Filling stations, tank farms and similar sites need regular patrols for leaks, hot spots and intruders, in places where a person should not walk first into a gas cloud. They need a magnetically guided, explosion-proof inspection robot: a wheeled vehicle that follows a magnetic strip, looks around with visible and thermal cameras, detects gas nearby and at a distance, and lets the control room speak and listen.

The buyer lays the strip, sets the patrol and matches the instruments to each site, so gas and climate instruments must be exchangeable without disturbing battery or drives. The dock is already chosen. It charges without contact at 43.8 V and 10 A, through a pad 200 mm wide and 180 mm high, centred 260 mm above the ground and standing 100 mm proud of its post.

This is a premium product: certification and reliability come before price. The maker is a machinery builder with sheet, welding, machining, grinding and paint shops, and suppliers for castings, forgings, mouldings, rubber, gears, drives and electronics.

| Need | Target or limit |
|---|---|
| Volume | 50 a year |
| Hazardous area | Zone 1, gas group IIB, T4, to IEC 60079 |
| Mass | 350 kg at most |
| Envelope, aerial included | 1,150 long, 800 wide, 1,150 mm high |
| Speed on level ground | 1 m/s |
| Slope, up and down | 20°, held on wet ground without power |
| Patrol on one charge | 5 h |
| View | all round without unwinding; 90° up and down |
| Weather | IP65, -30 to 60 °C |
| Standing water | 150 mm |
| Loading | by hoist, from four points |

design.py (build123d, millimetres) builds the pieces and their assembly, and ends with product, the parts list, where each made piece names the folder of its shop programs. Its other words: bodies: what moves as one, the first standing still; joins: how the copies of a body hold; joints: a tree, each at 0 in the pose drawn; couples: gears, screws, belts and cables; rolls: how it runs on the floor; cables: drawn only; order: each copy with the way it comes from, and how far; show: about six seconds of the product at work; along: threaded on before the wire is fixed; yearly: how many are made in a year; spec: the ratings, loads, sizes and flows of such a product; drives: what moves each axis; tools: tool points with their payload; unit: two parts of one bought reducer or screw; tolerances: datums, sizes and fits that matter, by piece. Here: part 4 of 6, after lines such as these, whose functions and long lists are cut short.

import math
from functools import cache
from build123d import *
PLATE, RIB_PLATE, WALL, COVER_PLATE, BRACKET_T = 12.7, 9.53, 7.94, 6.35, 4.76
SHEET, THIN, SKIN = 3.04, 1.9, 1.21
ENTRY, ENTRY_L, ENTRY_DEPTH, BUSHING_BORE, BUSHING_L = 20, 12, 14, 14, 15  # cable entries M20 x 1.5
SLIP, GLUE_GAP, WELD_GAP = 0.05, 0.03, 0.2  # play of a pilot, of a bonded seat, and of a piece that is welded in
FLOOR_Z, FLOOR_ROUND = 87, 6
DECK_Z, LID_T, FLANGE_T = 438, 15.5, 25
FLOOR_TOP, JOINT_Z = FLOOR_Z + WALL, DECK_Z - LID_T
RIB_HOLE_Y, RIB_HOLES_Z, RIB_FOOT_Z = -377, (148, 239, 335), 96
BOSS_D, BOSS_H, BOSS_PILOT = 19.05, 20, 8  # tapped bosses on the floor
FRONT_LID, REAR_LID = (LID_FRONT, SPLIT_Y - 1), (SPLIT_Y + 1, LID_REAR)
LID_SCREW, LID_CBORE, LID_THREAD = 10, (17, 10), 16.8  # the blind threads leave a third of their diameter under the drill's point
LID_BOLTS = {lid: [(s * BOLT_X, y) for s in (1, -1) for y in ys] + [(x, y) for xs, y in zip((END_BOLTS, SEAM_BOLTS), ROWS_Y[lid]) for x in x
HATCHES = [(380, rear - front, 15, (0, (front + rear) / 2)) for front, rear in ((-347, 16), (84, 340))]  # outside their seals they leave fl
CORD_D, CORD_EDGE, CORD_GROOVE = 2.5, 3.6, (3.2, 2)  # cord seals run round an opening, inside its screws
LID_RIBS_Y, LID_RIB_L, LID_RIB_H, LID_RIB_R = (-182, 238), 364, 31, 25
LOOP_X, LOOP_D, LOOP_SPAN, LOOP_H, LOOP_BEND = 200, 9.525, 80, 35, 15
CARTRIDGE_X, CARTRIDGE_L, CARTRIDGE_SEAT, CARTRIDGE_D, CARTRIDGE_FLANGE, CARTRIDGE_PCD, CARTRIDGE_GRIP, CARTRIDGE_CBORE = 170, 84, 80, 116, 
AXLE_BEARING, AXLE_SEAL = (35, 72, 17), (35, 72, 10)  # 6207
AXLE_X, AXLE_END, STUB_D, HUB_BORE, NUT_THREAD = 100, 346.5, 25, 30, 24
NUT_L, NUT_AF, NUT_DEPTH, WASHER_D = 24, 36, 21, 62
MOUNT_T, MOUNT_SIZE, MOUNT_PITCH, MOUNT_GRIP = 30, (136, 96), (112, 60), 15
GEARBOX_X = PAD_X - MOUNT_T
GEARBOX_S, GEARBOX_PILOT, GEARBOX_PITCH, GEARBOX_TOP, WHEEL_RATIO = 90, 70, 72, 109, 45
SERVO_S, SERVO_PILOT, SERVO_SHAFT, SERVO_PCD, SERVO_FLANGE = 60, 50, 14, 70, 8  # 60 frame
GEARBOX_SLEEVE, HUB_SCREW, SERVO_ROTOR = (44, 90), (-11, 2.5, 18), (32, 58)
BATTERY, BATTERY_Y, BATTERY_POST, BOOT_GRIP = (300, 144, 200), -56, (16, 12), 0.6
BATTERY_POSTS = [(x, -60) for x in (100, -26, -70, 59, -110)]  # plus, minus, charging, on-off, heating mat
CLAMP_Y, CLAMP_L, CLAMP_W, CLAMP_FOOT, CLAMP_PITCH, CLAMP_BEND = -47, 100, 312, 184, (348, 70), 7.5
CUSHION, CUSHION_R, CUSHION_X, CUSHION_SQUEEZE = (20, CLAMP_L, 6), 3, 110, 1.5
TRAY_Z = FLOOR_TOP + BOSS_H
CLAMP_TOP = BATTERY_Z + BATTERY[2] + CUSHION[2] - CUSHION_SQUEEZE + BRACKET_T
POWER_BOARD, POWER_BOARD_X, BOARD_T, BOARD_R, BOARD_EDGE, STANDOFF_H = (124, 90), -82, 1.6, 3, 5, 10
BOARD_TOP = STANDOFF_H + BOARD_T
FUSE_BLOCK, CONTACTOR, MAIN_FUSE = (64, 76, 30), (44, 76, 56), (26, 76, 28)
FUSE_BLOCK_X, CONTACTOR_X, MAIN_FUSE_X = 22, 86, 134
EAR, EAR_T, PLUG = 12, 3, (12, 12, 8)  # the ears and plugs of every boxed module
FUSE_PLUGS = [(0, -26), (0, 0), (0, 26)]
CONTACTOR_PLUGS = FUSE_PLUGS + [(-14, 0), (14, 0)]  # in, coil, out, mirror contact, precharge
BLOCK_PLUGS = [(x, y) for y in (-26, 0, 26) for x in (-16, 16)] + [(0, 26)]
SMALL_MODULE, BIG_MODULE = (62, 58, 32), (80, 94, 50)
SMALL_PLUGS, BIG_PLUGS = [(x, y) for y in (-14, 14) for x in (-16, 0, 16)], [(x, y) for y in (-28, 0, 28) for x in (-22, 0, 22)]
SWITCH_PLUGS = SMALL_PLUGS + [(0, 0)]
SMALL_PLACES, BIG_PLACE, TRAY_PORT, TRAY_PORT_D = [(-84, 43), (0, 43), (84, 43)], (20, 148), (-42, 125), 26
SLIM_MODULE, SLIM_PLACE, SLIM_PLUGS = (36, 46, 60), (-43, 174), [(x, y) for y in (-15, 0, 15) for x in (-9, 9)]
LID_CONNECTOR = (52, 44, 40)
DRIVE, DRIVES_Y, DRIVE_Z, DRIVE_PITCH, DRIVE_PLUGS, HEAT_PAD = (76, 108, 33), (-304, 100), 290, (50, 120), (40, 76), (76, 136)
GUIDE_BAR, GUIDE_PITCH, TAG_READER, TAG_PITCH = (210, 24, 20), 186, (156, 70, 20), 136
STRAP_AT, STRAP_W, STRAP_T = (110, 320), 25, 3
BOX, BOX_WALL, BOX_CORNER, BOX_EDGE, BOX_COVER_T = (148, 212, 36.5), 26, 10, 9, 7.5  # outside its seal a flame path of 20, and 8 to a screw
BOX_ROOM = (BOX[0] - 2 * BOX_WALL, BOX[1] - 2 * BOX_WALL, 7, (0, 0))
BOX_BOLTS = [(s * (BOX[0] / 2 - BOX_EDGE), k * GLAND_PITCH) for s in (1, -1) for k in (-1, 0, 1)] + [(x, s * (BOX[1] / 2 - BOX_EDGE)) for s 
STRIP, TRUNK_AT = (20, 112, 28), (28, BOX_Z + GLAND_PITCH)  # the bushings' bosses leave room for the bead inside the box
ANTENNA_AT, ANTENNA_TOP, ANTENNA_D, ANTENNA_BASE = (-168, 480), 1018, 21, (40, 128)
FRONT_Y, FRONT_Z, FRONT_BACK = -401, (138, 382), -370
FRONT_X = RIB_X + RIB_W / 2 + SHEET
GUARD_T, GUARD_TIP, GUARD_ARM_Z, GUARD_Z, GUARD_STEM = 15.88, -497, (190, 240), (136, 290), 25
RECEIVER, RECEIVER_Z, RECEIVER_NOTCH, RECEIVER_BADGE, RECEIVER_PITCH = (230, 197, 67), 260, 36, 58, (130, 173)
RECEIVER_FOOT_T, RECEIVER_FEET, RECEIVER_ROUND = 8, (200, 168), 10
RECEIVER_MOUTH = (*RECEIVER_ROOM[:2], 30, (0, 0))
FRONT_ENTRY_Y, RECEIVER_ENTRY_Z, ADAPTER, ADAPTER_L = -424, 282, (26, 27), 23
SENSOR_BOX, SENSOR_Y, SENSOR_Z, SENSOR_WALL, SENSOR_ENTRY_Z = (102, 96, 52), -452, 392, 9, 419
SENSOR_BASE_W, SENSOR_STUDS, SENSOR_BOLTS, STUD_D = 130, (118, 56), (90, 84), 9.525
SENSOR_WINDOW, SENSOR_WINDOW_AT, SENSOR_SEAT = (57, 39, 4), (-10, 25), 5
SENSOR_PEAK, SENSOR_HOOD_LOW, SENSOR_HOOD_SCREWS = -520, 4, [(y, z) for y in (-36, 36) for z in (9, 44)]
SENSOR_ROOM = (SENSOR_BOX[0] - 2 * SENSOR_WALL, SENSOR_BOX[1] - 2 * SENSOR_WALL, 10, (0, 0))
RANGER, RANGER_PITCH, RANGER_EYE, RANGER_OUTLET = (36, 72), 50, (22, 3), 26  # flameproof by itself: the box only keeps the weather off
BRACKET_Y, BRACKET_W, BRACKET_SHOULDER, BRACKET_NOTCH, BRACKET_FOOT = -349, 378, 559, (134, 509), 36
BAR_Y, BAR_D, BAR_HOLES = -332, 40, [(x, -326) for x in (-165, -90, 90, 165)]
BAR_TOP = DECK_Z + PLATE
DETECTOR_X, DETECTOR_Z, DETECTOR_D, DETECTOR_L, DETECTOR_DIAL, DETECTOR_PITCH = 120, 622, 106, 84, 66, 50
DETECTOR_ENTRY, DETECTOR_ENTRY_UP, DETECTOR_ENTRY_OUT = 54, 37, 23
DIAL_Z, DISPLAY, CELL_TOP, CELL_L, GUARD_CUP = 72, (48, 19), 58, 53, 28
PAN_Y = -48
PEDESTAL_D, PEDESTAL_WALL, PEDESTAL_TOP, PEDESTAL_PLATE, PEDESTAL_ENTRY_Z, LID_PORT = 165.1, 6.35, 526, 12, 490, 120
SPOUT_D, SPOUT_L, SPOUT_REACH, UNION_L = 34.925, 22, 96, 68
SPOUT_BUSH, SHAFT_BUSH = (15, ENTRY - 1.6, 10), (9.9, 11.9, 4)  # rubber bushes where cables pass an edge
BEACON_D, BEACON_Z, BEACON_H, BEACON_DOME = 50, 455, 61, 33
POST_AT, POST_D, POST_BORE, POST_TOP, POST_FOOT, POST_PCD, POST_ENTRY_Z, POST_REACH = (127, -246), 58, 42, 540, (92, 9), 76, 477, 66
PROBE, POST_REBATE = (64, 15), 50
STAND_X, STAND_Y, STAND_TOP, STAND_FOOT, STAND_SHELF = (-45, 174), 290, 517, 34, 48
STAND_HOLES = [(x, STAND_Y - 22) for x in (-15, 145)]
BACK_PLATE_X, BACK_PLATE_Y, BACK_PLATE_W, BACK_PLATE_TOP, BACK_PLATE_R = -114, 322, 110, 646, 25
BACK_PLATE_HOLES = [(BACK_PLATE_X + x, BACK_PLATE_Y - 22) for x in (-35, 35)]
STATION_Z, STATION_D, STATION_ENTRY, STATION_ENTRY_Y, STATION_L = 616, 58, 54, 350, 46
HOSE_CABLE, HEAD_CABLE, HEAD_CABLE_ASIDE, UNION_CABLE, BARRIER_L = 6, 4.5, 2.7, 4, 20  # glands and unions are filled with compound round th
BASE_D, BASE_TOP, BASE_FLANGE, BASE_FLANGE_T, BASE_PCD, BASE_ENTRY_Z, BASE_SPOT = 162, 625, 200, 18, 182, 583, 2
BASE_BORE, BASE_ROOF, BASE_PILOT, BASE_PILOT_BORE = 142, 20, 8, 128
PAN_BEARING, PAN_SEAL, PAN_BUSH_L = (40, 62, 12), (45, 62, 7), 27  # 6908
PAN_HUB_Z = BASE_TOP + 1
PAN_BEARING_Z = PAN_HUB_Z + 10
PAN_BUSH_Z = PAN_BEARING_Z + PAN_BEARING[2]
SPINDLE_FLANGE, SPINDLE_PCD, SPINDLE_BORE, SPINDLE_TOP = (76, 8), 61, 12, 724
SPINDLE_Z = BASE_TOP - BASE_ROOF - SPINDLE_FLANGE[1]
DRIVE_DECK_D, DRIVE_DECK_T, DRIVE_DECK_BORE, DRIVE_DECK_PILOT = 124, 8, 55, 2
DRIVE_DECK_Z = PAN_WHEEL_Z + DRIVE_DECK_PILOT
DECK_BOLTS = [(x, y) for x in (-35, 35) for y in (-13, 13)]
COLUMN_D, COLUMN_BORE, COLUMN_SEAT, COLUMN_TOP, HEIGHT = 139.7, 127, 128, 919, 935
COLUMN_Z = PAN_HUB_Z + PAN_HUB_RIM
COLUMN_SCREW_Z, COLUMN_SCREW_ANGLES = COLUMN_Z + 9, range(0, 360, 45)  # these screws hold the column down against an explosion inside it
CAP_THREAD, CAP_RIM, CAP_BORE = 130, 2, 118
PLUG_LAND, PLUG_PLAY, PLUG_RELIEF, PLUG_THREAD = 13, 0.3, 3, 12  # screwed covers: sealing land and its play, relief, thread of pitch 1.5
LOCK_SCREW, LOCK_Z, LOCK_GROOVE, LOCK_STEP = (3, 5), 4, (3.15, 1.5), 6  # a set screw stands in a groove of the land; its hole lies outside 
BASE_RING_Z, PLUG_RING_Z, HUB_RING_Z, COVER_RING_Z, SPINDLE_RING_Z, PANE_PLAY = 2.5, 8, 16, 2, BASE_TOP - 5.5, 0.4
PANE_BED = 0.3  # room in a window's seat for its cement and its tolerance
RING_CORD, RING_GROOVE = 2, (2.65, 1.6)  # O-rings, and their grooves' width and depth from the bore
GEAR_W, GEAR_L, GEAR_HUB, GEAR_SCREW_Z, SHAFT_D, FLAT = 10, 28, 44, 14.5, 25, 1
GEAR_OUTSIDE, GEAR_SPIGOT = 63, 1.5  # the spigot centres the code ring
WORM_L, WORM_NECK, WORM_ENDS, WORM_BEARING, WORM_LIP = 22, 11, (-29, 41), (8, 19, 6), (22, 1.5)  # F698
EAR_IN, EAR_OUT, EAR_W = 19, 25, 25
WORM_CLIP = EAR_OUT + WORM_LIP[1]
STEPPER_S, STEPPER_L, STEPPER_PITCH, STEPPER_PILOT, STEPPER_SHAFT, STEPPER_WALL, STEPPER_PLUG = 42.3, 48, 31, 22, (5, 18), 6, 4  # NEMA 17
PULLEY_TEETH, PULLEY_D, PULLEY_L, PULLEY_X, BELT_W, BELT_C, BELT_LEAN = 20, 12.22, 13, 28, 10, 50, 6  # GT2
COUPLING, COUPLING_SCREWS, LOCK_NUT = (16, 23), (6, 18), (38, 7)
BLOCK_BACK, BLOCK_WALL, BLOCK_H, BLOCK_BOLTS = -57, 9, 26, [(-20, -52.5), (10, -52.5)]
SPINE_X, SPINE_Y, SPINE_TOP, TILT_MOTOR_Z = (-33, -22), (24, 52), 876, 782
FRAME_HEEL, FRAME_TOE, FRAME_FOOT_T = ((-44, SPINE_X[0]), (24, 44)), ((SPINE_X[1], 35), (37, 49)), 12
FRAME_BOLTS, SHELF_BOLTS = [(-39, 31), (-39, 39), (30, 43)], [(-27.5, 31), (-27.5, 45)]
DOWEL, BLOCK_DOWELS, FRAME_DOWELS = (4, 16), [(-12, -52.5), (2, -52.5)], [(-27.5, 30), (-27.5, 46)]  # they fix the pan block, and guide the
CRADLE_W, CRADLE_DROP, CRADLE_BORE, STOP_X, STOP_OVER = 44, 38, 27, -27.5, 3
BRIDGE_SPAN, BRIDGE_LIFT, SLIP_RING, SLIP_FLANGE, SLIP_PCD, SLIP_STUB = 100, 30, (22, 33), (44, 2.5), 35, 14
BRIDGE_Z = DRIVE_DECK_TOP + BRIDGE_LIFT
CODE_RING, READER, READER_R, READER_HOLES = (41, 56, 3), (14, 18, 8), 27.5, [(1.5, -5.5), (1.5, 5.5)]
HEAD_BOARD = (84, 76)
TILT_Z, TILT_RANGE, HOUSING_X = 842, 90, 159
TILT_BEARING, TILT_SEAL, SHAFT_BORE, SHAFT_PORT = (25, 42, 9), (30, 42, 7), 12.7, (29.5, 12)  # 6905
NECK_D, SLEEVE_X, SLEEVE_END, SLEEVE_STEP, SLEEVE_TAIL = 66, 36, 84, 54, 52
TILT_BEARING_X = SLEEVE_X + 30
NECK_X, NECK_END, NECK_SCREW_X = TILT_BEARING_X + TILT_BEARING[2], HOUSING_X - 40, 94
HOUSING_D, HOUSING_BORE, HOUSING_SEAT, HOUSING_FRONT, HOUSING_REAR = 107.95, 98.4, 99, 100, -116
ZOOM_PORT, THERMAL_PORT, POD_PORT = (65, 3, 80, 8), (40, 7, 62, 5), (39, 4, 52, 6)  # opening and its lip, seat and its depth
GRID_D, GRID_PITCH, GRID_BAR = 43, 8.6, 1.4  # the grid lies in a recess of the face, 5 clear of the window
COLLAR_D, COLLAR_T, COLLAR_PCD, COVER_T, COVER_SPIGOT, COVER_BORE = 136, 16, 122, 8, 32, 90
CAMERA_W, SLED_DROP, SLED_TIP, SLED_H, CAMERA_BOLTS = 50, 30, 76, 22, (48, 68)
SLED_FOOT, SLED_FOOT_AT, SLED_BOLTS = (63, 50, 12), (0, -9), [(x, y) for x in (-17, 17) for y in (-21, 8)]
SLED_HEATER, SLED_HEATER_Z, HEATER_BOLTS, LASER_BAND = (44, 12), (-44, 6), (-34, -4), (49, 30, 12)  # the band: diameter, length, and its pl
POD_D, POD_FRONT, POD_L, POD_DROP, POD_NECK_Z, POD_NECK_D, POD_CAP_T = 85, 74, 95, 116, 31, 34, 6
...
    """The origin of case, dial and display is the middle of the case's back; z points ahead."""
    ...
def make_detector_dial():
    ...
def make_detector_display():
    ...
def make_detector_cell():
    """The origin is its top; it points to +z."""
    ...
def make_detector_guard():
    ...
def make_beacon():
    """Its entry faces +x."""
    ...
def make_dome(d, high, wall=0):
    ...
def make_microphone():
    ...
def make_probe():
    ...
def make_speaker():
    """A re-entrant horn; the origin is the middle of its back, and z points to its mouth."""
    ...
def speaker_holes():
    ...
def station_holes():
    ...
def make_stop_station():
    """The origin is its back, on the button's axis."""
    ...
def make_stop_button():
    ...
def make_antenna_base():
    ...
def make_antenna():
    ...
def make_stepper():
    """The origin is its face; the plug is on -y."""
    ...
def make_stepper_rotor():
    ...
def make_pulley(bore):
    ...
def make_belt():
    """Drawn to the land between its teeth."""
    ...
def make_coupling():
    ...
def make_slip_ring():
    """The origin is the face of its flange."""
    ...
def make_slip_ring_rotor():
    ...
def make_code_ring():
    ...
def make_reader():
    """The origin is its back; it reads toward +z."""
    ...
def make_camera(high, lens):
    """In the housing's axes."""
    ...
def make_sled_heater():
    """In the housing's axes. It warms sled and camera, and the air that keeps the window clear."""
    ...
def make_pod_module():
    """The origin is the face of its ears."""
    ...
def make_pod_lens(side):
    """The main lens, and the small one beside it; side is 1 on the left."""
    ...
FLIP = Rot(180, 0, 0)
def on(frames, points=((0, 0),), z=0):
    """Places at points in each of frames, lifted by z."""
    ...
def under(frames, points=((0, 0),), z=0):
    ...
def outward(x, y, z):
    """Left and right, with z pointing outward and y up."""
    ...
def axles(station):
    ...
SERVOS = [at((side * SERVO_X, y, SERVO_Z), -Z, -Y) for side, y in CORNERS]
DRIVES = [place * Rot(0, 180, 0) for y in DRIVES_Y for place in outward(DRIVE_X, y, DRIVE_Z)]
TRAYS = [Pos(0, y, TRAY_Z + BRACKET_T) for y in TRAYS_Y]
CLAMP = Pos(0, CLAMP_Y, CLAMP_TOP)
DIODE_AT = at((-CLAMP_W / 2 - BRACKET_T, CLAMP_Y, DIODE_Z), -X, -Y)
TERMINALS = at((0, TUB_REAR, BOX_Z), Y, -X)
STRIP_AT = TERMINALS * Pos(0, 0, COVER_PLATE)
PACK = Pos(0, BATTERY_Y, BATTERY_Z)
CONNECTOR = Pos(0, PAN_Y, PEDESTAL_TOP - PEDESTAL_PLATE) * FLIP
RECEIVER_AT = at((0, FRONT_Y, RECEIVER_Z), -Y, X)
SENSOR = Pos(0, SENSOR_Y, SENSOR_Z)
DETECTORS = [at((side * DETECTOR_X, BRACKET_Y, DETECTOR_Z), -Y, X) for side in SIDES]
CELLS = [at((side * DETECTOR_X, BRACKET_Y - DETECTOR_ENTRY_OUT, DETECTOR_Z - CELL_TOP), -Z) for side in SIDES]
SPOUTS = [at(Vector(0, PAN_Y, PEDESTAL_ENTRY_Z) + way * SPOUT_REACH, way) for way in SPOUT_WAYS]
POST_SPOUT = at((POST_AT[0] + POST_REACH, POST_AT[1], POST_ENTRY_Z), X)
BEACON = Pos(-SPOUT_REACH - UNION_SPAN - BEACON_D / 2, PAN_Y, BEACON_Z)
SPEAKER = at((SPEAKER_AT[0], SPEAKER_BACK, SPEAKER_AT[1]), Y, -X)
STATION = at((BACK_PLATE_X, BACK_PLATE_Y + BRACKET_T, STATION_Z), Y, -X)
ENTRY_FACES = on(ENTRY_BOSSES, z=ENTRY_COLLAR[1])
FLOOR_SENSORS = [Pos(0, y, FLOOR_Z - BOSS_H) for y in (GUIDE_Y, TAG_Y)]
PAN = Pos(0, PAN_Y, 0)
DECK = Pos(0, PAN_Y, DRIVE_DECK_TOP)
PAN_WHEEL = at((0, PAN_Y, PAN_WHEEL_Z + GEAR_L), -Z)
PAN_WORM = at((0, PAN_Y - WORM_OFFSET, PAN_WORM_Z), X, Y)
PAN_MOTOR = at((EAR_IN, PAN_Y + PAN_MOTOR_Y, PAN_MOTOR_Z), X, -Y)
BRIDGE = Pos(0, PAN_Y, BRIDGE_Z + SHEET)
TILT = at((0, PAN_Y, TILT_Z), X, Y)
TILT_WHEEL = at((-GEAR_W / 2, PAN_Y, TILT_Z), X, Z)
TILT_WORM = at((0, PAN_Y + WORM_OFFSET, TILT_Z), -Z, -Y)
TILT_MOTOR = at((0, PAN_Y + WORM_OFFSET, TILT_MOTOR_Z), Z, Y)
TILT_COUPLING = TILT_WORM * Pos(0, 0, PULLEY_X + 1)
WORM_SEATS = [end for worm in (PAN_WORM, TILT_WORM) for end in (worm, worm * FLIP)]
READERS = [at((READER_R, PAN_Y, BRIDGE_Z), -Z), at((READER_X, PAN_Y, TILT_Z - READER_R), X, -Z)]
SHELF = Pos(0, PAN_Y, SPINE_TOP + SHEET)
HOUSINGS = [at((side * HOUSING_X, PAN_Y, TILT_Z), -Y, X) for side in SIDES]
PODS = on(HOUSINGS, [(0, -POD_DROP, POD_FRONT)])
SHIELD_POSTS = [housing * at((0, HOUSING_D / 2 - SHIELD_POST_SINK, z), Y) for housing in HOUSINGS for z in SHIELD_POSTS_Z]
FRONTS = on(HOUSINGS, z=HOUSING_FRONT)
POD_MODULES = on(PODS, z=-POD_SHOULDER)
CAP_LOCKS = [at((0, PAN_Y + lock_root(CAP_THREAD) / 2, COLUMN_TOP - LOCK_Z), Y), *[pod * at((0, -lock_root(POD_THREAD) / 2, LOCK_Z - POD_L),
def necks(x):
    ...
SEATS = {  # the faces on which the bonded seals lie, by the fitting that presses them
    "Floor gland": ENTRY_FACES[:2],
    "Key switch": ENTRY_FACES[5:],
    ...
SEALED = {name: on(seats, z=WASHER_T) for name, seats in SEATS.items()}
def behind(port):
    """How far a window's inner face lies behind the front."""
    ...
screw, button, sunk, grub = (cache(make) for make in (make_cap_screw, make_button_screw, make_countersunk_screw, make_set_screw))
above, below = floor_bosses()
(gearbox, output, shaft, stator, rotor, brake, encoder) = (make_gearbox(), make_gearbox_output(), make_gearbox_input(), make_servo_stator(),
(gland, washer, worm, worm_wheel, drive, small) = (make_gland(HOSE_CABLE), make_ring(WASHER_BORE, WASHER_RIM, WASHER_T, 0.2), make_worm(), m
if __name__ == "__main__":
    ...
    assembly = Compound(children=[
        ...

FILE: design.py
        *[place * output for place in axles(GEARBOX_X)],  # Gearbox output
        *[place * shaft for place in SERVOS],  # Gearbox input
        *[place * at(HUB_SCREW, Y) * screw(4, 10) for place in SERVOS],  # Clamping screw
        *[place * screw(6, 25) for place in on(axles(GEARBOX_X + MOUNT_GRIP), grid(GEARBOX_PITCH, GEARBOX_PITCH))],  # Gearbox screw
        *[place * stator for place in SERVOS],  # Wheel motor stator
        *[place * rotor for place in SERVOS],  # Wheel motor rotor
        *[place * brake for place in SERVOS],  # Wheel motor brake
        *[place * encoder for place in SERVOS],  # Wheel motor encoder
        *[place * screw(5, 16) for place in under(SERVOS, on_circle(SERVO_PCD, 4, 45), -SERVO_FLANGE)],  # Motor screw
        *[place * drive for place in DRIVES],  # Motor controller
        *[place * screw(4, 8) for place in on(DRIVES, grid(*DRIVE_PITCH), EAR_T)],  # Drive screw, thread lock

        PACK * make_battery(),  # Battery-1
        PACK * make_heating_mat(),  # Heating mat-1
        *[place * make_post_boot() for place in on([PACK], BATTERY_POSTS, BATTERY[2])],  # Post boot
        *[Pos(side * CUSHION_X, CLAMP_Y, z) * make_cushion() for z in (FLOOR_TOP, CLAMP_TOP - BRACKET_T - CUSHION[2]) for side in SIDES],  # Battery cushion
        Pos(0, CLAMP_Y, TRAY_Z) * make_battery_clamp(),  # Battery clamp-1
        *[place * screw(6, 12) for place in on([Pos()], above, TRAY_Z + BRACKET_T)],  # Chassis screw, thread lock
        CLAMP * Pos(MAIN_FUSE_X, 0) * make_module(MAIN_FUSE, FUSE_PLUGS),  # Main fuse-1
        CLAMP * Pos(CONTACTOR_X, 0) * make_module(CONTACTOR, CONTACTOR_PLUGS),  # Contactor-1
        CLAMP * Pos(FUSE_BLOCK_X, 0) * make_module(FUSE_BLOCK, BLOCK_PLUGS),  # Fuse block-1
        DIODE_AT * make_charge_diode(),  # Charge diode-1
        *[place * make_standoff(STANDOFF_H) for place in on([CLAMP], board_holes(POWER_BOARD, (POWER_BOARD_X, 0))) + on([SHELF], board_holes(HEAD_BOARD))],  # Board standoff
        CLAMP * Pos(POWER_BOARD_X, 0, STANDOFF_H) * make_board(POWER_BOARD),  # Stop and distribution board-1
        *[place * screw(3, 6) for place in on([CLAMP], board_holes(POWER_BOARD, (POWER_BOARD_X, 0)), BOARD_TOP) + on([SHELF], board_holes(HEAD_BOARD), BOARD_TOP)],  # Board screw
        *[place * make_tray() for place in on(TRAYS, z=-BRACKET_T)],  # Tray
        TRAYS[0] * Pos(*SMALL_PLACES[0]) * small,  # Heater-1
        TRAYS[0] * Pos(*SMALL_PLACES[1]) * make_module(SMALL_MODULE, SWITCH_PLUGS, 4),  # Ethernet switch-1
        TRAYS[0] * Pos(*SMALL_PLACES[2]) * small,  # Audio amplifier-1
        TRAYS[0] * Pos(*BIG_PLACE) * make_module(BIG_MODULE, BIG_PLUGS),  # Motion controller-1
        TRAYS[0] * Pos(*SLIM_PLACE) * make_module(SLIM_MODULE, SLIM_PLUGS[:3]),  # Precharge unit-1
        TRAYS[1] * Pos(*SMALL_PLACES[0]) * small,  # Converter 24 V-1
        TRAYS[1] * Pos(*SMALL_PLACES[1]) * small,  # Radio-1
        TRAYS[1] * Pos(*SMALL_PLACES[2]) * small,  # Converter 12 V-1
        TRAYS[1] * Pos(*BIG_PLACE) * make_module(BIG_MODULE, BIG_PLUGS, 7),  # Computer-1
        TRAYS[1] * Pos(*SLIM_PLACE) * make_module(SLIM_MODULE, SLIM_PLUGS),  # Safety relay-1
        STRIP_AT * make_module(STRIP),  # Terminal strip-1
        CONNECTOR * make_module(LID_CONNECTOR, SMALL_PLUGS),  # Lid connector-1
        SENSOR * make_ranger(),  # Obstacle ranger-1
        SENSOR * at((SENSOR_WINDOW_AT[0], RANGER_EYE[1] - RANGER[1] / 2, SENSOR_WINDOW_AT[1]), -Y) * make_disc(RANGER_EYE[0], 1),  # Ranger window-1
        *[place * screw(4, 8) for frames, points in ((TRAYS, TRAY_THREADS), ([CLAMP], CLAMP_THREADS), ([SENSOR], RANGER_HOLES), ([STRIP_AT], ear_holes(STRIP)), ([CONNECTOR], ear_holes(LID_CONNECTOR)), ([DIODE_AT], DIODE_HOLES)) for place in on(frames, points, EAR_T)],  # Module screw, thread lock
        *[place * washer for seats in SEATS.values() for place in seats],  # Entry washer
        SEALED["Key switch"][0] * make_key_switch(),  # Key switch-1
        *[place * make_floor_gland() for place in SEALED["Floor gland"]],  # Floor gland
        *[place * make_bushing() for place in ENTRY_FACES[2:4]],  # Line bushing
        ENTRY_FACES[4] * make_coupler(),  # Antenna coupler-1
        TERMINALS * Pos(0, 0, BOX[2] - CORD_GROOVE[1]) * make_cord_seal(BOX_ROOM),  # Terminal seal-1
        TERMINALS * Pos(0, 0, BOX[2]) * make_terminal_cover(),  # Terminal cover-1
        *[place * sunk(6, 16) for place in on([TERMINALS], BOX_BOLTS, BOX[2] + BOX_COVER_T)],  # Terminal screw
        FLOOR_SENSORS[0] * make_floor_sensor(GUIDE_BAR, GUIDE_PITCH),  # Magnetic guide sensor-1
        FLOOR_SENSORS[1] * make_floor_sensor(TAG_READER, TAG_PITCH),  # Tag reader-1
        *[place * screw(6, 30) for place in under([Pos()], below[:4], FLOOR_Z - BOSS_H - GUIDE_BAR[2])],  # Floor sensor screw
        Pos(*STRAP_AT, FLOOR_Z - BOSS_H) * make_earth_strap(),  # Earthing strap-1
        Pos(*STRAP_AT, FLOOR_Z - BOSS_H - STRAP_T) * FLIP * screw(6, 12),  # Strap screw, thread lock-1
        SEALED["Antenna base"][0] * make_antenna_base(),  # Antenna base-1
        SEALED["Antenna base"][0] * Pos(0, 0, ANTENNA_BASE[1]) * make_antenna(),  # Antenna-1

        Pos(0, FRONT_Y, RECEIVER_Z) * make_front_plate(),  # Front plate-1
        Pos(0, FRONT_Y, RECEIVER_Z) * make_receiver_hood(),  # Receiver hood-1
        RECEIVER_AT * make_receiver_housing(),  # Receiver housing-1
        RECEIVER_AT * make_coil(),  # Charging receiver-1
        RECEIVER_AT * Pos(0, 0, CORD_GROOVE[1]) * FLIP * make_cord_seal(RECEIVER_MOUTH),  # Receiver seal-1
        *[place * screw(5, 12) for place in on([RECEIVER_AT], grid(*RECEIVER_FEET), RECEIVER_FOOT_T)],  # Receiver foot screw, thread lock
        *[place * screw(6, 20) for place in under([RECEIVER_AT], grid(*RECEIVER_PITCH), -SHEET)],  # Receiver screw
        SEALED["Entry adapter"][0] * make_adapter(),  # Entry adapter-1
        *[at((x, RIB_HOLE_Y, RIB_HOLES_Z[0]), X) * make_guard() for x in (FRONT_X, -FRONT_X - GUARD_T)],  # Guard
        *[place * screw(6, 30) for z in RIB_HOLES_Z[:2] for place in outward(FRONT_X + GUARD_T, RIB_HOLE_Y, z)],  # Guard screw
        *[place * screw(6, 12) for place in outward(FRONT_X, RIB_HOLE_Y, RIB_HOLES_Z[2])],  # Front plate screw, thread lock
        *[place * make_stud(STUD_H, 5, 10) for place in on([SENSOR], grid(*SENSOR_STUDS), -RIB_PLATE - STUD_H)],  # Sensor stud
        SENSOR * make_sensor_base(),  # Sensor base-1
        SENSOR * make_sensor_box(),  # Sensor box-1
        SENSOR * Pos(0, 0, CORD_GROOVE[1]) * FLIP * make_cord_seal(SENSOR_ROOM),  # Sensor seal-1
        SENSOR * make_sensor_hood(),  # Sensor hood-1
        SENSOR * at((SENSOR_WINDOW_AT[0], -SENSOR_BOX[1] / 2, SENSOR_WINDOW_AT[1]), -Y) * make_sensor_window(),  # Sensor window-1
        *[place * screw(5, 16) for place in on([SENSOR], grid(*SENSOR_STUDS))],  # Sensor base screw
        *[place * screw(4, 16) for place in under([SENSOR], grid(*SENSOR_BOLTS), -RIB_PLATE)],  # Sensor box screw
        *[SENSOR * place * button(3, 6) for y, z in SENSOR_HOOD_SCREWS for place in outward(SENSOR_BOX[0] / 2 + THIN, y, z)],  # Sensor hood screw

        Pos(0, 0, JOINT_Z) * make_lid(FRONT_LID),  # Front lid-1
        Pos(0, 0, JOINT_Z) * make_lid(REAR_LID),  # Rear lid-1
        Pos(0, 0, JOINT_Z - CORD_GROOVE[1]) * make_cord_seal(HATCHES[0]),  # Front lid seal-1
        Pos(0, 0, JOINT_Z - CORD_GROOVE[1]) * make_cord_seal(HATCHES[1]),  # Rear lid seal-1

        *[place * screw(LID_SCREW, 20) for place in on([Pos()], LID_BOLTS[FRONT_LID] + LID_BOLTS[REAR_LID], DECK_Z - LID_CBORE[1])],  # Lid screw
        *[at((0, y + RIB_PLATE / 2, DECK_Z), -Y) * make_lid_rib() for y in LID_RIBS_Y],  # Lid rib
        *[Pos(side * LOOP_X, y, DECK_Z) * make_lid_loop() for y in LID_RIBS_Y for side in SIDES],  # Lid loop
        Pos(0, BAR_Y, DECK_Z) * make_bracket_bar(),  # Bracket bar-1
        Pos(0, PAN_Y, DECK_Z) * make_pedestal(),  # Pedestal-1
        Pos(0, PAN_Y, PEDESTAL_TOP - PEDESTAL_PLATE) * make_pedestal_plate(),  # Pedestal plate-1
        *[place * make_spout(SPOUT_L) for place in SPOUTS],  # Pedestal spout
        *[place * make_ring(*SPOUT_BUSH) for place in on(SPOUTS, z=-SPOUT_L)],  # Spout bush
        *[place * make_union() for place in SEALED["Union"]],  # Union
        BEACON * make_beacon(),  # Beacon-1
        BEACON * Pos(0, 0, BEACON_H) * make_dome(BEACON_D - 4, BEACON_DOME, 2),  # Beacon dome-1
        SEALED["Microphone"][0] * make_microphone(),  # Microphone-1
        Pos(*POST_AT, DECK_Z) * make_sensor_post(),  # Probe post-1
        Pos(*POST_AT, DECK_Z + RING_GROOVE[1] - RING_CORD / 2) * make_o_ring(POST_REBATE),  # Post O-ring-1
        POST_SPOUT * make_spout(POST_SPOUT_L),  # Post spout-1
        SEALED["Climate probe"][0] * make_probe(),  # Climate probe-1
        *[place * screw(6, 16) for place in on([Pos()], post_bolts(), DECK_Z + POST_FOOT[1])],  # Post screw
        Pos(0, BRACKET_Y, BAR_TOP) * make_detector_bracket(),  # Detector bracket-1
        *[place * screw(6, 12) for place in on([Pos()], BAR_HOLES, BAR_TOP + BRACKET_T) + on([Pos()], BACK_PLATE_HOLES, DECK_Z + BRACKET_T)],  # Bracket screw, thread lock
        *[place * screw(6, 12) for place in under(DETECTORS, on_circle(DETECTOR_PITCH, 2), -BRACKET_T) + [SPEAKER * at(hole, -Y) * Pos(0, 0, SHEET) for hole in speaker_holes()]],  # Instrument screw, thread lock
        *[place * make_detector() for place in DETECTORS],  # Gas detector
        DETECTORS[0] * make_detector_dial(),  # Yellow dial-1
        DETECTORS[1] * make_detector_dial(),  # Grey dial-1
        *[place * make_detector_display() for place in DETECTORS],  # Detector display
        *[place * make_disc(DETECTOR_DIAL + 2, 3) for place in on(DETECTORS, z=DIAL_Z + 3)],  # Detector glass
        *[place * make_detector_cell() for place in CELLS],  # Detector cell
        *[place * make_detector_guard() for place in on(CELLS, z=CELL_L)],  # Detector cell guard
        Pos(0, STAND_Y, DECK_Z) * make_speaker_stand(),  # Speaker stand-1
        SPEAKER * make_speaker(),  # Speaker-1
        Pos(BACK_PLATE_X, BACK_PLATE_Y, DECK_Z) * make_back_plate(),  # Back plate-1
        *[place * screw(6, 10) for place in on([Pos()], STAND_HOLES, DECK_Z + SHEET)],  # Stand screw, thread lock
        STATION * make_stop_station(),  # Stop station-1
        STATION * Pos(0, 0, STATION_L) * make_stop_button(),  # Emergency stop button-1
        *[place * button(5, 10) for place in under([STATION], station_holes(), -BRACKET_T)],  # Station screw
        *[place * make_stopping_plug() for place in SEALED["Stopping plug"]],  # Stopping plug
        *[place * gland for place in SEALED["Gland"]],  # Gland
        *[place * make_gland(HEAD_CABLE, on_circle(2 * HEAD_CABLE_ASIDE, 2)) for place in SEALED["Head gland"]],  # Head gland
        Pos() * make_conduit("Right detector"),  # Right detector conduit-1
        Pos() * make_conduit("Obstacle"),  # Obstacle conduit-1
        Pos() * make_conduit("Receiver"),  # Receiver conduit-1
        Pos() * make_conduit("Stop"),  # Stop conduit-1
        Pos() * make_conduit("Left detector"),  # Left detector conduit-1
        Pos() * make_conduit("Probe"),  # Probe conduit-1
        Pos() * make_conduit("Speaker"),  # Speaker conduit-1
        Pos() * make_conduit("Head"),  # Head conduit-1

        Pos(0, PAN_Y, PEDESTAL_TOP) * make_head_base(),  # Head base-1
        Pos(0, PAN_Y, PEDESTAL_TOP + BASE_RING_Z + RING_GROOVE[0] / 2) * make_o_ring(BASE_BORE),  # Base O-ring-1
        *[place * screw(8, 30) for place in on([PAN], on_circle(BASE_PCD, 4, 45), PEDESTAL_TOP + BASE_FLANGE_T)],  # Head screw
        Pos(0, PAN_Y, SPINDLE_Z) * make_spindle(),  # Pan spindle-1
        Pos(0, PAN_Y, SPINDLE_RING_Z + RING_GROOVE[0] / 2) * make_o_ring(PAN_SEAL[0]),  # Spindle O-ring-1
        *[place * screw(6, 16) for place in under([PAN], on_circle(SPINDLE_PCD, 4, 45), SPINDLE_Z)],  # Spindle screw
        Pos(0, PAN_Y, PAN_HUB_Z) * make_pan_hub(),  # Pan hub-1
        Pos(0, PAN_Y, PAN_HUB_Z + 0.5) * make_shaft_seal(PAN_SEAL),  # Pan seal-1
        *[Pos(0, PAN_Y, z) * make_outer_ring(PAN_BEARING) for z in (PAN_BEARING_Z, PAN_BUSH_Z + PAN_BUSH_L)],  # Pan bearing outer ring
        *[Pos(0, PAN_Y, z) * make_inner_ring(PAN_BEARING) for z in (PAN_BEARING_Z, PAN_BUSH_Z + PAN_BUSH_L)],  # Pan bearing inner ring
        Pos(0, PAN_Y, PAN_BUSH_Z) * make_flame_bush(PAN_BEARING[0], PAN_BEARING, PAN_BUSH_L),  # Pan flame bush-1
        Pos(0, PAN_Y, COLUMN_Z + HUB_RING_Z + RING_GROOVE[0] / 2) * make_o_ring(COLUMN_SEAT),  # Hub O-ring-1
        Pos(0, PAN_Y, DRIVE_DECK_Z) * make_drive_deck(),  # Drive deck-1
        *[place * sunk(5, 16) for place in on([DECK], DECK_BOLTS)],  # Deck screw
        *[place * make_dowel() for place in on([DECK], BLOCK_DOWELS + FRAME_DOWELS, -DRIVE_DECK_T)],  # Deck dowel
        *[place * worm_wheel for place in (PAN_WHEEL, TILT_WHEEL)],  # Worm wheel
        *[place * at((SHAFT_D / 2 - FLAT + 10, 0, GEAR_SCREW_Z), X) * grub(6, 10) for place in (PAN_WHEEL, TILT_WHEEL)],  # Wheel set screw, thread lock
        *[place * make_code_ring() for place in under([PAN_WHEEL, TILT_WHEEL])],  # Encoder ring
        PAN_WHEEL * Pos(0, 0, -GEAR_SPIGOT) * FLIP * make_lock_nut(),  # Spindle lock nut-1
        *[place * worm for place in (PAN_WORM, TILT_WORM)],  # Worm
        *[place * make_outer_ring(WORM_BEARING, WORM_LIP) for place in on(WORM_SEATS, z=WORM_CLIP - WORM_BEARING[2])],  # Worm bearing outer ring
        *[place * make_inner_ring(WORM_BEARING) for place in on(WORM_SEATS, z=WORM_CLIP - WORM_BEARING[2])],  # Worm bearing inner ring
        *[place * make_shaft_circlip(WORM_BEARING[0]) for place in on(WORM_SEATS, z=WORM_CLIP)],  # Worm circlip
        DECK * make_pan_block(),  # Pan block-1
        *[place * screw(4, 35) for place in on([DECK], BLOCK_BOLTS, BLOCK_H)],  # Pan block screw
        *[place * make_stepper() for place in (PAN_MOTOR, TILT_MOTOR)],  # Head motor
        *[place * make_stepper_rotor() for place in (PAN_MOTOR, TILT_MOTOR * Rot(0, 0, 180))],  # Head motor rotor
        *[place * screw(3, 10) for place in on([PAN_MOTOR, TILT_MOTOR], stepper_holes(), STEPPER_WALL)],  # Head motor screw
        PAN_WORM * Pos(0, 0, PULLEY_X) * make_pulley(WORM_BEARING[0]),  # Worm pulley-1
        PAN_MOTOR * Pos(0, 0, PULLEY_X - EAR_IN) * make_pulley(STEPPER_SHAFT[0]),  # Motor pulley-1
        PAN_WORM * Pos(0, 0, PULLEY_X + PULLEY_L / 2) * Rot(0, 0, 90 - BELT_LEAN) * make_belt(),  # Pan belt-1
        TILT_COUPLING * make_coupling(),  # Tilt coupling-1
        *[TILT_COUPLING * at((d / 2 - 0.5 + 5, 0, z), X) * grub(3, 5) for d, z in zip((WORM_BEARING[0], STEPPER_SHAFT[0]), COUPLING_SCREWS)],  # Coupling set screw, thread lock
        *[place * make_standoff(BRIDGE_LIFT) for place in on([DECK], on_circle(BRIDGE_SPAN, 2))],  # Bridge standoff
        Pos(0, PAN_Y, BRIDGE_Z) * make_bridge(),  # Bridge-1
        *[place * screw(3, 8) for place in on([BRIDGE], on_circle(BRIDGE_SPAN, 2)) + under(READERS[:1], READER_HOLES, -SHEET)],  # Bridge screw
        *[place * screw(3, 6) for place in on([BRIDGE], on_circle(SLIP_PCD, 3, 30), SLIP_FLANGE[1])],  # Slip ring screw
        BRIDGE * make_slip_ring(),  # Slip ring-1
        BRIDGE * Pos(0, 0, -SLIP_STUB) * make_slip_ring_rotor(),  # Slip ring stub-1
        *[place * make_reader() for place in READERS],  # Encoder reader
        DECK * make_tilt_frame(),  # Tilt frame-1
        *[place * screw(4, 20) for place in on([DECK], FRAME_BOLTS, FRAME_FOOT_T)],  # Tilt frame screw
        *[place * screw(3, 20) for place in under(READERS[1:], READER_HOLES, SPINE_X[0] - READER_X)],  # Reader screw
        Pos(0, PAN_Y, SPINE_TOP) * make_board_shelf(),  # Board shelf-1
        *[place * screw(4, 10) for place in on([SHELF], SHELF_BOLTS)],  # Shelf screw, thread lock
        SHELF * Pos(0, 0, STANDOFF_H) * make_board(HEAD_BOARD),  # Head board-1
        Pos(0, PAN_Y, COLUMN_Z) * make_column(),  # Column-1
        *[PAN * at(point, way) * sunk(6, 16) for point, way in column_screws(COLUMN_SCREW_Z)],  # Column screw
        Pos(0, PAN_Y, COLUMN_TOP) * FLIP * make_column_cap(),  # Column cap-1
        Pos(0, PAN_Y, COLUMN_TOP - PLUG_RING_Z - RING_GROOVE[0] / 2) * make_o_ring(CAP_THREAD + 1),  # Cap O-ring-1
        *[place * grub(*LOCK_SCREW) for place in on(CAP_LOCKS, z=LOCK_SCREW[1])],  # Cap set screw, thread lock

        *[place * make_tilt_sleeve() for place in necks(SLEEVE_X)],  # Tilt sleeve
        *[place * make_outer_ring(TILT_BEARING) for place in necks(TILT_BEARING_X)],  # Tilt bearing outer ring
        *[place * make_inner_ring(TILT_BEARING) for place in necks(TILT_BEARING_X)],  # Tilt bearing inner ring
        *[place * make_shaft_seal(TILT_SEAL) for place in under(necks(SLEEVE_END - 0.5))],  # Tilt seal
        TILT * make_tilt_shaft(),  # Tilt shaft-1
        at((SHAFT_PORT[0], PAN_Y - SHAFT_D / 2, TILT_Z), Y) * make_ring(*SHAFT_BUSH, 0.3),  # Shaft bush-1
        Pos(STOP_X, PAN_Y, TILT_Z + SHAFT_D / 2 - FLAT) * screw(5, 5),  # Tilt stop screw, thread lock-1
        *[place * make_neck() for place in necks(NECK_X)],  # Neck
        *[Pos(side * NECK_SCREW_X, PAN_Y, TILT_Z + SHAFT_D / 2 - FLAT + 20) * grub(8, 20) for side in SIDES],  # Neck set screw, thread lock
        HOUSINGS[0] * make_housing(1),  # Left housing-1
        HOUSINGS[1] * make_housing(-1),  # Right housing-1
        FRONTS[0] * make_housing_front(ZOOM_PORT),  # Zoom front-1
        FRONTS[1] * make_housing_front(THERMAL_PORT, GRID_D),  # Thermal front-1
        FRONTS[0] * Pos(0, 0, behind(ZOOM_PORT)) * make_disc(ZOOM_PORT[2] - PANE_PLAY, ZOOM_PORT[3]),  # Zoom window-1
        FRONTS[1] * Pos(0, 0, behind(THERMAL_PORT)) * make_disc(THERMAL_PORT[2] - PANE_PLAY, THERMAL_PORT[3]),  # Thermal window-1
        FRONTS[1] * Pos(0, 0, -THIN) * make_window_grid(),  # Window grid-1
        FRONTS[0] * Pos(0, 0, behind(ZOOM_PORT) - PANE_BED) * FLIP * make_bore_circlip(ZOOM_PORT[2]),  # Zoom circlip-1
        FRONTS[1] * Pos(0, 0, behind(THERMAL_PORT) - PANE_BED) * FLIP * make_bore_circlip(THERMAL_PORT[2]),  # Thermal circlip-1
        *[place * make_collar() for place in on(HOUSINGS, z=HOUSING_REAR)],  # Housing collar
        *[place * make_housing_cover() for place in on(HOUSINGS, z=HOUSING_REAR)],  # Housing cover
        *[place * make_o_ring(HOUSING_SEAT) for place in on(HOUSINGS, z=HOUSING_REAR + COVER_RING_Z + RING_GROOVE[0] / 2)],  # Cover O-ring
        *[place * screw(6, 16) for place in under(HOUSINGS, COVER_BOLTS, HOUSING_REAR - COVER_T)],  # Cover screw
        *[place * make_sled() for place in HOUSINGS],  # Camera sled
        *[place * make_sled_foot() for place in on(HOUSINGS, z=SLED_Z - BRACKET_T)],  # Sled foot
        *[place * screw(4, 10) for place in on(HOUSINGS, SLED_BOLTS, SLED_Z)],  # Sled screw, thread lock
        *[housing * at((0, -SLED_DROP - SHEET, z), -Y) * screw(4, 8) for housing in HOUSINGS for z in CAMERA_BOLTS],  # Camera screw, thread lock
        *[place * make_sled_heater() for place in HOUSINGS],  # Camera heater
        *[housing * at((0, -SLED_DROP - SHEET, z), -Y) * screw(4, 8) for housing in HOUSINGS for z in HEATER_BOLTS],  # Heater screw, thread lock
        HOUSINGS[0] * make_camera(58, 52),  # Zoom camera-1
        HOUSINGS[1] * make_camera(52, 42),  # Thermal camera-1
        *[housing * at((0, -POD_NECK_ENDS[1], POD_NECK_Z), -Y) * make_pod_neck() for housing in HOUSINGS],  # Pod neck
        *[place * make_pod() for place in PODS],  # Pod
        *[place * make_disc(POD_PORT[2] - PANE_PLAY, POD_PORT[3]) for place in on(PODS, z=behind(POD_PORT))],  # Pod window
        *[place * make_bore_circlip(POD_PORT[2]) for place in under(PODS, z=behind(POD_PORT) - PANE_BED)],  # Pod circlip
        *[place * make_pod_cap() for place in on(PODS, z=-POD_L)],  # Pod cap
        *[place * make_o_ring(POD_THREAD + 1) for place in on(PODS, z=-POD_L + PLUG_RING_Z + RING_GROOVE[0] / 2)],  # Pod O-ring
        POD_MODULES[0] * make_pod_module(),  # Lamp-1
        POD_MODULES[1] * make_pod_module(),  # Methane laser-1
        POD_MODULES[0] * Pos(0, 0, POD_MODULE_NOSE) * make_pod_lens(1),  # Lamp lens-1
        POD_MODULES[1] * Pos(0, 0, POD_MODULE_NOSE) * make_pod_lens(-1),  # Laser lens-1
        POD_MODULES[1] * Pos(0, 0, -LASER_BAND[2]) * FLIP * make_ring(POD_MODULE_D + GLUE_GAP, *LASER_BAND[:2], 0.2),  # Laser heater-1
        *[place * screw(4, 10) for place in under(POD_MODULES, on_circle(POD_MODULE_PITCH, 2), -EAR_T)],  # Pod screw, thread lock
        *[place * make_stud(SHIELD_POST_L, 4, 10) for place in SHIELD_POSTS],  # Shield post
        HOUSINGS[0] * make_shield(1),  # Left shield-1
        HOUSINGS[1] * make_shield(-1),  # Right shield-1
        *[housing * at((0, SHIELD_R, z), Y) * button(4, 8) for housing in HOUSINGS for z in SHIELD_POSTS_Z],  # Shield screw, thread lock
    ])


# ---- The product

STEEL, STRONG_STEEL, STAINLESS, ALUMINIUM, BRONZE = "mild steel S235", "structural steel S355", "stainless steel 304", "aluminium 6061-T6", "phosphor bronze"
ORANGE, DARK, POLISHED, BLACK = "#e8620f paint", "#4a4c4e paint", "polished stainless steel", "#2e3032 plastic"
PITCH = {3: 0.5, 4: 0.7, 5: 0.8, 6: 1, 8: 1.25}  # coarse; every larger thread has 1.5
LOCKED = {"Fender screw", "Wheel screw", "Cap nut", "Drive screw", "Chassis screw", "Module screw", "Receiver foot screw", "Strap screw", "Front plate screw", "Bracket screw", "Instrument screw", "Stand screw",
          "Wheel set screw", "Coupling set screw", "Neck set screw", "Cap set screw", "Tilt stop screw", "Shelf screw", "Sled screw", "Camera screw", "Heater screw", "Pod screw", "Shield screw"}  # the compound also seals the threads in the necks


def named(name):
    return f"{name}, thread lock" if name in LOCKED else name


def thread(d, start, end, male=False):
    return {"male": male, "d": d, "pitch": PITCH.get(d, 1.5), "from": list(start), "to": list(end)}


def tapped(d, depth, way, points):
    return [thread(d, Vector(*point), Vector(*point) + way * depth) for point in points]


def made(material, finish, *names):
    return {name: {"folder": name.lower().replace(" ", "_"), "material": material, "finish": finish} for name in names}


def unit(name, material, finish, grams, threads=(), **more):
    return {"bought": name, "material": material, "finish": finish, "grams": grams, **({"threads": list(threads)} if threads else {}), **more}


def standard(size, *names):
    return {named(name): {"bought": size, "finish": "stainless steel"} for name in names}


def bearing(name, size, grams):
    return {f"{name} bearing {ring} ring": unit(f"deep groove ball bearing {size}", "bearing steel 100Cr6", "steel", round(grams * share, 1)) for ring, share in (("inner", 0.3), ("outer", 0.7))}


def seal(size, grams):
    return unit("rotary shaft seal {} x {} x {}, type AS, nbr".format(*size), "rubber", "black rubber", grams)


def circlip(d, grams):
    kind, (thick, groove, slot, _) = ("for bores DIN 472", BORE_CLIP[d]) if d in BORE_CLIP else ("for shafts DIN 471", SHAFT_CLIP[d])
    return unit(f"circlip {kind}, {d} x {thick}, in a groove {groove} x {slot}", "spring steel", "blackened spring steel", grams, flexible=True)


def cord(opening):
    length = round(cord_line(opening).wire().length)
    return unit(f"silicone O-ring cord {CORD_D}, endless, {length} long", "silicone", "black rubber", round(0.006 * length, 1))


def standoff(length, grams):
    return unit(f"brass spacer pillar M3 x {length}, male-female", "brass", "brass", grams, [thread(3, (0, 0, 0), (0, 0, -6), True), thread(3, (0, 0, length), (0, 0, length - 6))])


def fitting(name, grams, *threads):
    return unit(name, "stainless steel 316", "stainless steel", grams, [ENTRY_STUD, *threads])


def conduit(name):
    corners = [Vector(*corner[:3]) for corner in CONDUITS[name]]
    length = round(sum((b - a).length for a, b in zip(corners, corners[1:])), -1)
    return unit(f"flameproof flexible conduit, rubber-sheathed hose 18 x 12, {length:.0f} long", "rubber", "#3c3e40 rubber", round(0.3 * length), flexible=True)


ENTRY_STUD = thread(ENTRY, (0, 0, 0), (0, 0, -ENTRY_L), True)
SERVO = "DC servo motor 36 V 400 W, 1.27 N m, 3000 rpm, 60 frame, with 24 V brake 2 N m and 17 bit encoder"
GEARBOX = "right-angle planetary gearbox 45:1, 90 frame, hollow shaft 25, 110 N m"
STEPPER = "NEMA stepper motor 17, 42 x 48, high torque, D shaft 5, 0.63 N m, 2 A"
DETECTOR = "flameproof gas detector 24 V 2 W with display, RS-485"
BEACON_UNIT, STATION_UNIT = "flameproof LED beacon 24 V 3 W", "flameproof emergency stop station, latching mushroom, two NC contacts"
ANTENNA, SLIP_RING_UNIT = "antistatic fibreglass omnidirectional antenna 2.4 and 5 GHz, 8 dBi, passive, for an intrinsically safe feed", "capsule slip ring 22 x 33, 18 ways 2 A, eight of them for Ethernet"
LAMP, LASER = "LED spot lamp module 24 V 6 W", "remote methane laser sensor module 24 V 3 W, RS-485"
RANGER_UNIT = "flameproof infrared obstacle sensor Ex d mb IIB T4, stainless barrel with its own window and a potted lead, 24 V 2 W, 0.1 to 3 m"
PLUG_START = PLUG_LAND + PLUG_RELIEF

PIECES = {
    **made(STRONG_STEEL, ORANGE, "Floor", "Left wall", "Right wall", "Front panel", "Rear panel", "Bulkhead", "Wall rib", "Floor rib", "Tub flange", "Front lid", "Rear lid", "Lid rib", "Terminal cover", "Handle", "Fender"),
    **made(STEEL, ORANGE, "Axle pad", "Front rib", "Gusset", "Fender rail", "Conduit comb", "Floor boss", "Entry boss", "Battery stop", "Strip rail", "Heat pad", "Terminal box", "Antenna arm", "Antenna foot", "Guard",
           "Lid loop", "Bracket bar", "Pedestal", "Pedestal plate", "Pedestal spout", "Probe post", "Post spout", "Speaker stand", "Axle cartridge"),
    **made(STEEL, DARK, "Rim", "Wheel disc"),
    **made("steel C45", "zinc steel", "Wheel hub"),
    **made("galvanised steel DX51D", "zinc steel", "Bridge", "Board shelf"),
    **made("aluminium 5052-H32", "aluminium", "Battery clamp", "Tray", "Camera sled", "Sled foot"),
    **made("alloy steel 42CrMo4", "phosphated steel", "Axle", "Worm"),
    **made(BRONZE, "bronze", "Axle flame bush", "Pan flame bush"),
    **made(ALUMINIUM, "aluminium", "Gearbox mount", "Sensor base", "Sensor box", "Drive deck", "Pan block", "Tilt frame"),
    **made(STAINLESS, POLISHED, "Front plate", "Receiver hood", "Sensor stud", "Sensor hood", "Detector bracket", "Back plate", "Head base", "Pan hub", "Column", "Column cap", "Tilt sleeve", "Neck", "Left housing", "Right housing",
           "Zoom front", "Thermal front", "Housing collar", "Housing cover", "Pod neck", "Pod", "Pod cap", "Shield post", "Left shield", "Right shield"),
    **made(STAINLESS, "stainless steel", "Hub washer", "Pan spindle", "Tilt shaft", "Window grid"),
    **made("acetal (POM)", "#3a3c3e plastic", "Receiver housing"),  # order the carbon-loaded, static-dissipative grade (1 to 100 megohms), which its screws earth; it is cut like the plain one
    **made("rubber EPDM", "black rubber", "Battery cushion"),
    **made("FR4", "green plastic", "Stop and distribution board", "Head board"),

    **standard("ISO4762 M10x20", "Wheel screw"),
    **standard("ISO4762 M8x45", "Mount screw"),
    **standard("ISO4762 M8x30", "Head screw"),
    **standard("ISO4762 M8x25", "Cartridge screw"),
    "Lid screw": {"bought": "ISO4762 M10x20 12.9", "finish": "zinc steel"},  # zinc flake coated and tightened to 30 kN; the hardest pressed bears 52 kN in the test at 1.64 MPa, under its proof load of 56
    **standard("ISO4762 M6x30", "Floor sensor screw", "Guard screw"),
    **standard("ISO4762 M6x25", "Gearbox screw"),
    **standard("ISO4762 M6x20", "Receiver screw"),
    **standard("ISO4762 M6x16", "Post screw", "Spindle screw", "Cover screw"),
    **standard("ISO4762 M6x12", "Fender screw", "Chassis screw", "Strap screw", "Front plate screw", "Bracket screw", "Instrument screw"),
    **standard("ISO4762 M6x10", "Stand screw"),

    **standard("ISO4762 M5x16", "Motor screw", "Sensor base screw"),
    **standard("ISO4762 M5x12", "Receiver foot screw"),
    **standard("ISO4762 M5x5", "Tilt stop screw"),
    **standard("ISO4762 M4x35", "Pan block screw"),
    **standard("ISO4762 M4x20", "Tilt frame screw"),
    **standard("ISO4762 M4x16", "Sensor box screw"),
    **standard("ISO4762 M4x10", "Clamping screw", "Shelf screw", "Sled screw", "Pod screw"),
    **standard("ISO4762 M4x8", "Drive screw", "Module screw", "Camera screw", "Heater screw"),
    **standard("ISO4762 M3x20", "Reader screw"),
    **standard("ISO4762 M3x10", "Head motor screw"),
    **standard("ISO4762 M3x8", "Bridge screw"),
    **standard("ISO4762 M3x6", "Board screw", "Slip ring screw"),
    **standard("ISO7380 M5x10", "Station screw"),
    **standard("ISO7380 M4x8", "Shield screw"),
    **standard("ISO7380 M3x6", "Sensor hood screw"),
    **standard("ISO10642 M6x16", "Terminal screw", "Column screw"),
    **standard("ISO10642 M5x16", "Deck screw"),
    **standard("ISO4026 M8x20", "Neck set screw"),
    **standard("ISO4026 M6x10", "Wheel set screw"),
    **standard("ISO4026 M3x5", "Coupling set screw", "Cap set screw"),
    **standard("ISO2338 4x16", "Deck dowel"),
    **{f"{name} O-ring": {"bought": f"ORING {ring_size(bore)}x{RING_CORD}"}
       for name, bore in (("Cartridge", CARTRIDGE_SEAT), ("Post", POST_REBATE), ("Base", BASE_BORE), ("Spindle", PAN_SEAL[0]), ("Hub", COLUMN_SEAT), ("Cap", CAP_THREAD + 1), ("Cover", HOUSING_SEAT), ("Pod", POD_THREAD + 1))},
    "Front lid seal": cord(HATCHES[0]), "Rear lid seal": cord(HATCHES[1]), "Terminal seal": cord(BOX_ROOM), "Sensor seal": cord(SENSOR_ROOM), "Receiver seal": cord(RECEIVER_MOUTH),
    **bearing("Axle", "6207-2RS, 35 x 72 x 17", 290),
    **bearing("Pan", "6908-2RS, 40 x 62 x 12", 112),
    **bearing("Tilt", "6905-2RS, 25 x 42 x 9", 42),
    **bearing("Worm", "F698-2RS, flanged, 8 x 19 x 6", 8),
    "Axle seal": seal(AXLE_SEAL, 40), "Pan seal": seal(PAN_SEAL, 25), "Tilt seal": seal(TILT_SEAL, 12),
    "Cartridge circlip": circlip(AXLE_BEARING[1], 20), "Axle circlip": circlip(AXLE_BEARING[0], 4), "Worm circlip": circlip(WORM_BEARING[0], 0.2),
    "Zoom circlip": circlip(ZOOM_PORT[2], 24), "Thermal circlip": circlip(THERMAL_PORT[2], 11), "Pod circlip": circlip(POD_PORT[2], 8),
    "Axle key": unit("parallel key 8 x 7 x 50, round ends, DIN 6885 A", "steel C45", "steel", 21),
    named("Cap nut"): unit("low hexagon cap nut M24 x 1.5, 36 across flats", "stainless steel 304", "stainless steel", 150, [thread(NUT_THREAD, (0, 0, 0), (0, 0, NUT_DEPTH))]),
    **{name: unit("rubber cable bush {:.0f} x {:.0f} x {:g}, nbr".format(*size), "rubber", "black rubber", grams) for name, size, grams in (("Spout bush", SPOUT_BUSH, 1.2), ("Shaft bush", SHAFT_BUSH, 0.2))},
    "Spindle lock nut": unit("bearing lock nut DIN 981 KM5, M25 x 1.5, self-locking", "steel", "steel", 28, [thread(SHAFT_D, (0, 0, 0), (0, 0, LOCK_NUT[1]))]),
    "Board standoff": standoff(STANDOFF_H, 2.2), "Bridge standoff": standoff(BRIDGE_LIFT, 6.6),

    "Gland": fitting("flameproof barrier gland M20 x 1.5 for 18 hose, compound-filled round one cable, IP68", 100),
    "Head gland": fitting("flameproof barrier gland M20 x 1.5 for 18 hose, compound-filled round two cables, IP68", 100),
    "Floor gland": fitting("flameproof barrier gland M20 x 1.5, compound-filled round one cable, IP68", 70),
    "Entry washer": unit("bonded seal M20, 20.7 x 28 x 1.5, nitrile", "steel", "zinc steel", 3),
    "Stopping plug": fitting("flameproof stopping plug M20 x 1.5", 65),
    "Line bushing": unit("flameproof line bushing M20 x 1.5, potted", "stainless steel 316", "stainless steel", 45, [thread(ENTRY, (0, 0, 0), (0, 0, -BUSHING_L), True)]),
    "Antenna coupler": unit("flameproof antenna coupler M20 x 1.5, Ex d [ia] IIB, potted RF isolator with an intrinsically safe output, 2.4 and 5 GHz", "stainless steel 316", "stainless steel", 120,
                            [thread(ENTRY, (0, 0, 0), (0, 0, -BUSHING_L), True)]),
    "Key switch": fitting("flameproof key switch M20 x 1.5, off, on, a sprung reset position and, pushed in, tow, 60 V 2 A, IP66", 110),
    "Entry adapter": fitting("flameproof extension adapter M20 x 1.5", 65, thread(ENTRY, (0, 0, ADAPTER_L), (0, 0, ADAPTER_L - ENTRY_DEPTH))),
    "Union": fitting("flameproof swivel union M20 x 1.5, male both ends, compound-filled", 200, thread(ENTRY, (0, 0, UNION_L), (0, 0, UNION_L + ENTRY_L), True)),
    **{f"{name} conduit": conduit(name) for name in CONDUITS},

    "Tyre": unit("antistatic solid rubber tyre 296 x 82, for a rim of 218", "rubber", "#3f4143 rubber", 2800),
    "Gearbox": unit(GEARBOX, "aluminium", "aluminium", 3600, tapped(6, 12, -Z, grid(GEARBOX_PITCH, GEARBOX_PITCH)) + tapped(5, 10, -Y, gearbox_motor_holes())),
    "Gearbox output": unit(GEARBOX, "steel", "steel", 720),
    "Gearbox input": unit(GEARBOX, "steel", "steel", 270, tapped(4, 10, -Y, [(HUB_SCREW[0], -0.75, HUB_SCREW[2])])),
    "Wheel motor stator": unit(SERVO, "aluminium", "black paint", 950),
    "Wheel motor rotor": unit(SERVO, "steel", "steel", 420),
    "Wheel motor brake": unit(SERVO, "steel", "black paint", 480),
    "Wheel motor encoder": unit(SERVO, "plastic", BLACK, 90),
    "Motor controller": unit("servo amplifier 20 to 60 V, 15 A, 35 A peak, CANopen, safe torque off", "aluminium", "black paint", 380),
    "Battery": unit("lithium iron phosphate battery 36 V 36 Ah with protection board, thermistor, fused charging port, on-off input, switched heater output and carry strap", "steel", "blue paint", 13500),
    "Heating mat": unit("self-adhesive silicone heating mat 190 x 130, 36 V 100 W, foam-backed, with thermal fuse", "silicone", "orange plastic", 90),
    "Post boot": unit("insulating terminal boot for a post of 16", "rubber", "black rubber", 3),
    "Main fuse": unit("fuse holder with 80 A main fuse and 15 A auxiliary fuse, 58 V", "plastic", BLACK, 90),
    "Contactor": unit("DC contactor 100 A 60 V with mirror contact, coil 24 V 4 W", "plastic", BLACK, 340),
    "Charge diode": unit("ideal diode module 60 V 20 A, two blocking stages in series", "aluminium", "aluminium", 110),
    "Precharge unit": unit("precharge unit 60 V, 10 ohm, with a 24 V output for the contactor's coil", "aluminium", "aluminium", 120),
    "Safety relay": unit("safety relay 24 V, two channels, monitored reset and feedback loop, three force-guided outputs 6 A, PL e", "plastic", "yellow plastic", 190),
    "Lid connector": unit("terminal block with keyed latching sockets, for supply, signals and two Ethernet links", "plastic", "grey plastic", 80),
    "Fuse block": unit("fuse block with negative bus, four 25 A fuses, 58 V", "plastic", BLACK, 160),
    "Heater": unit("PTC enclosure heater 36 V 50 W with thermostat and thermal fuse", "aluminium", "aluminium", 190),
    "Ethernet switch": unit("Ethernet switch, five ports, 12 V 3 W", "aluminium", "dark grey paint", 150),
    "Audio amplifier": unit("network audio amplifier 12 V 15 W with microphone input", "aluminium", "black paint", 170),
    "Motion controller": unit("guided vehicle motion controller 24 V 5 W, CANopen, RS-485, Ethernet", "aluminium", "dark grey paint", 420),
    "Converter 24 V": unit("isolated DC-DC converter 36 V to 24 V 12 A", "aluminium", "aluminium", 280),
    "Converter 12 V": unit("DC-DC converter 24 V to 12 V 6 A", "aluminium", "aluminium", 220),
    "Radio": unit("wireless LAN client 12 V 5 W", "aluminium", "dark grey paint", 160),
    "Computer": unit("passively cooled industrial computer 12 V 20 W", "aluminium", "black paint", 560),
    "Terminal strip": unit("terminal strip, 24 ways, 20 A", "plastic", "grey plastic", 110),
    "Magnetic guide sensor": unit("potted magnetic tape guide sensor, 16 points, 10 to 60 mm over the tape, 24 V 1 W, with its lead, IP68", "aluminium", "black paint", 220),
    "Tag reader": unit("potted RFID tag reader 24 V 2 W, with its lead, IP68", "plastic", BLACK, 320),
    "Earthing strap": unit("conductive rubber earthing strap 25 x 3 with a brass eyelet", "rubber", "black rubber", 12),
    "Antenna base": unit(ANTENNA, "aluminium", "stainless steel", 300, [ENTRY_STUD]),
    "Antenna": unit(ANTENNA, "fibreglass", "#77797b plastic", 180),
    "Charging receiver": unit("potted inductive charging receiver 43.8 V 10 A, with its lead", "epoxy", BLACK, 2000),
    "Obstacle ranger": unit(RANGER_UNIT, "stainless steel 316", "stainless steel", 380),
    "Ranger window": unit(RANGER_UNIT, "glass", "#26282a plastic", 1),
    "Sensor window": unit("toughened infrared glass window 57 x 39 x 4", "glass", "#26282a plastic", 22),
    "Beacon": unit(BEACON_UNIT, "stainless steel 304", POLISHED, 420, tapped(ENTRY, ENTRY_DEPTH, -X, [(BEACON_D / 2, 0, PEDESTAL_ENTRY_Z - BEACON_Z)])),
    "Beacon dome": unit(BEACON_UNIT, "PC", "#d0141e plastic", 20),
    "Microphone": unit("flameproof microphone 12 V", "stainless steel 304", POLISHED, 450, tapped(ENTRY, ENTRY_DEPTH, Z, [(0, 0)])),
    "Climate probe": unit("flameproof temperature and humidity probe 24 V, RS-485", "stainless steel 304", POLISHED, 260, [ENTRY_STUD]),
    "Gas detector": unit(DETECTOR, "stainless steel 316", "nickel", 1900, tapped(6, 11, Z, on_circle(DETECTOR_PITCH, 2)) + entry_threads(DETECTOR_ENTRY, DETECTOR_ENTRY_UP, DETECTOR_ENTRY_OUT)),
    "Yellow dial": unit(DETECTOR, "plastic", "#c9ad1c plastic", 8),
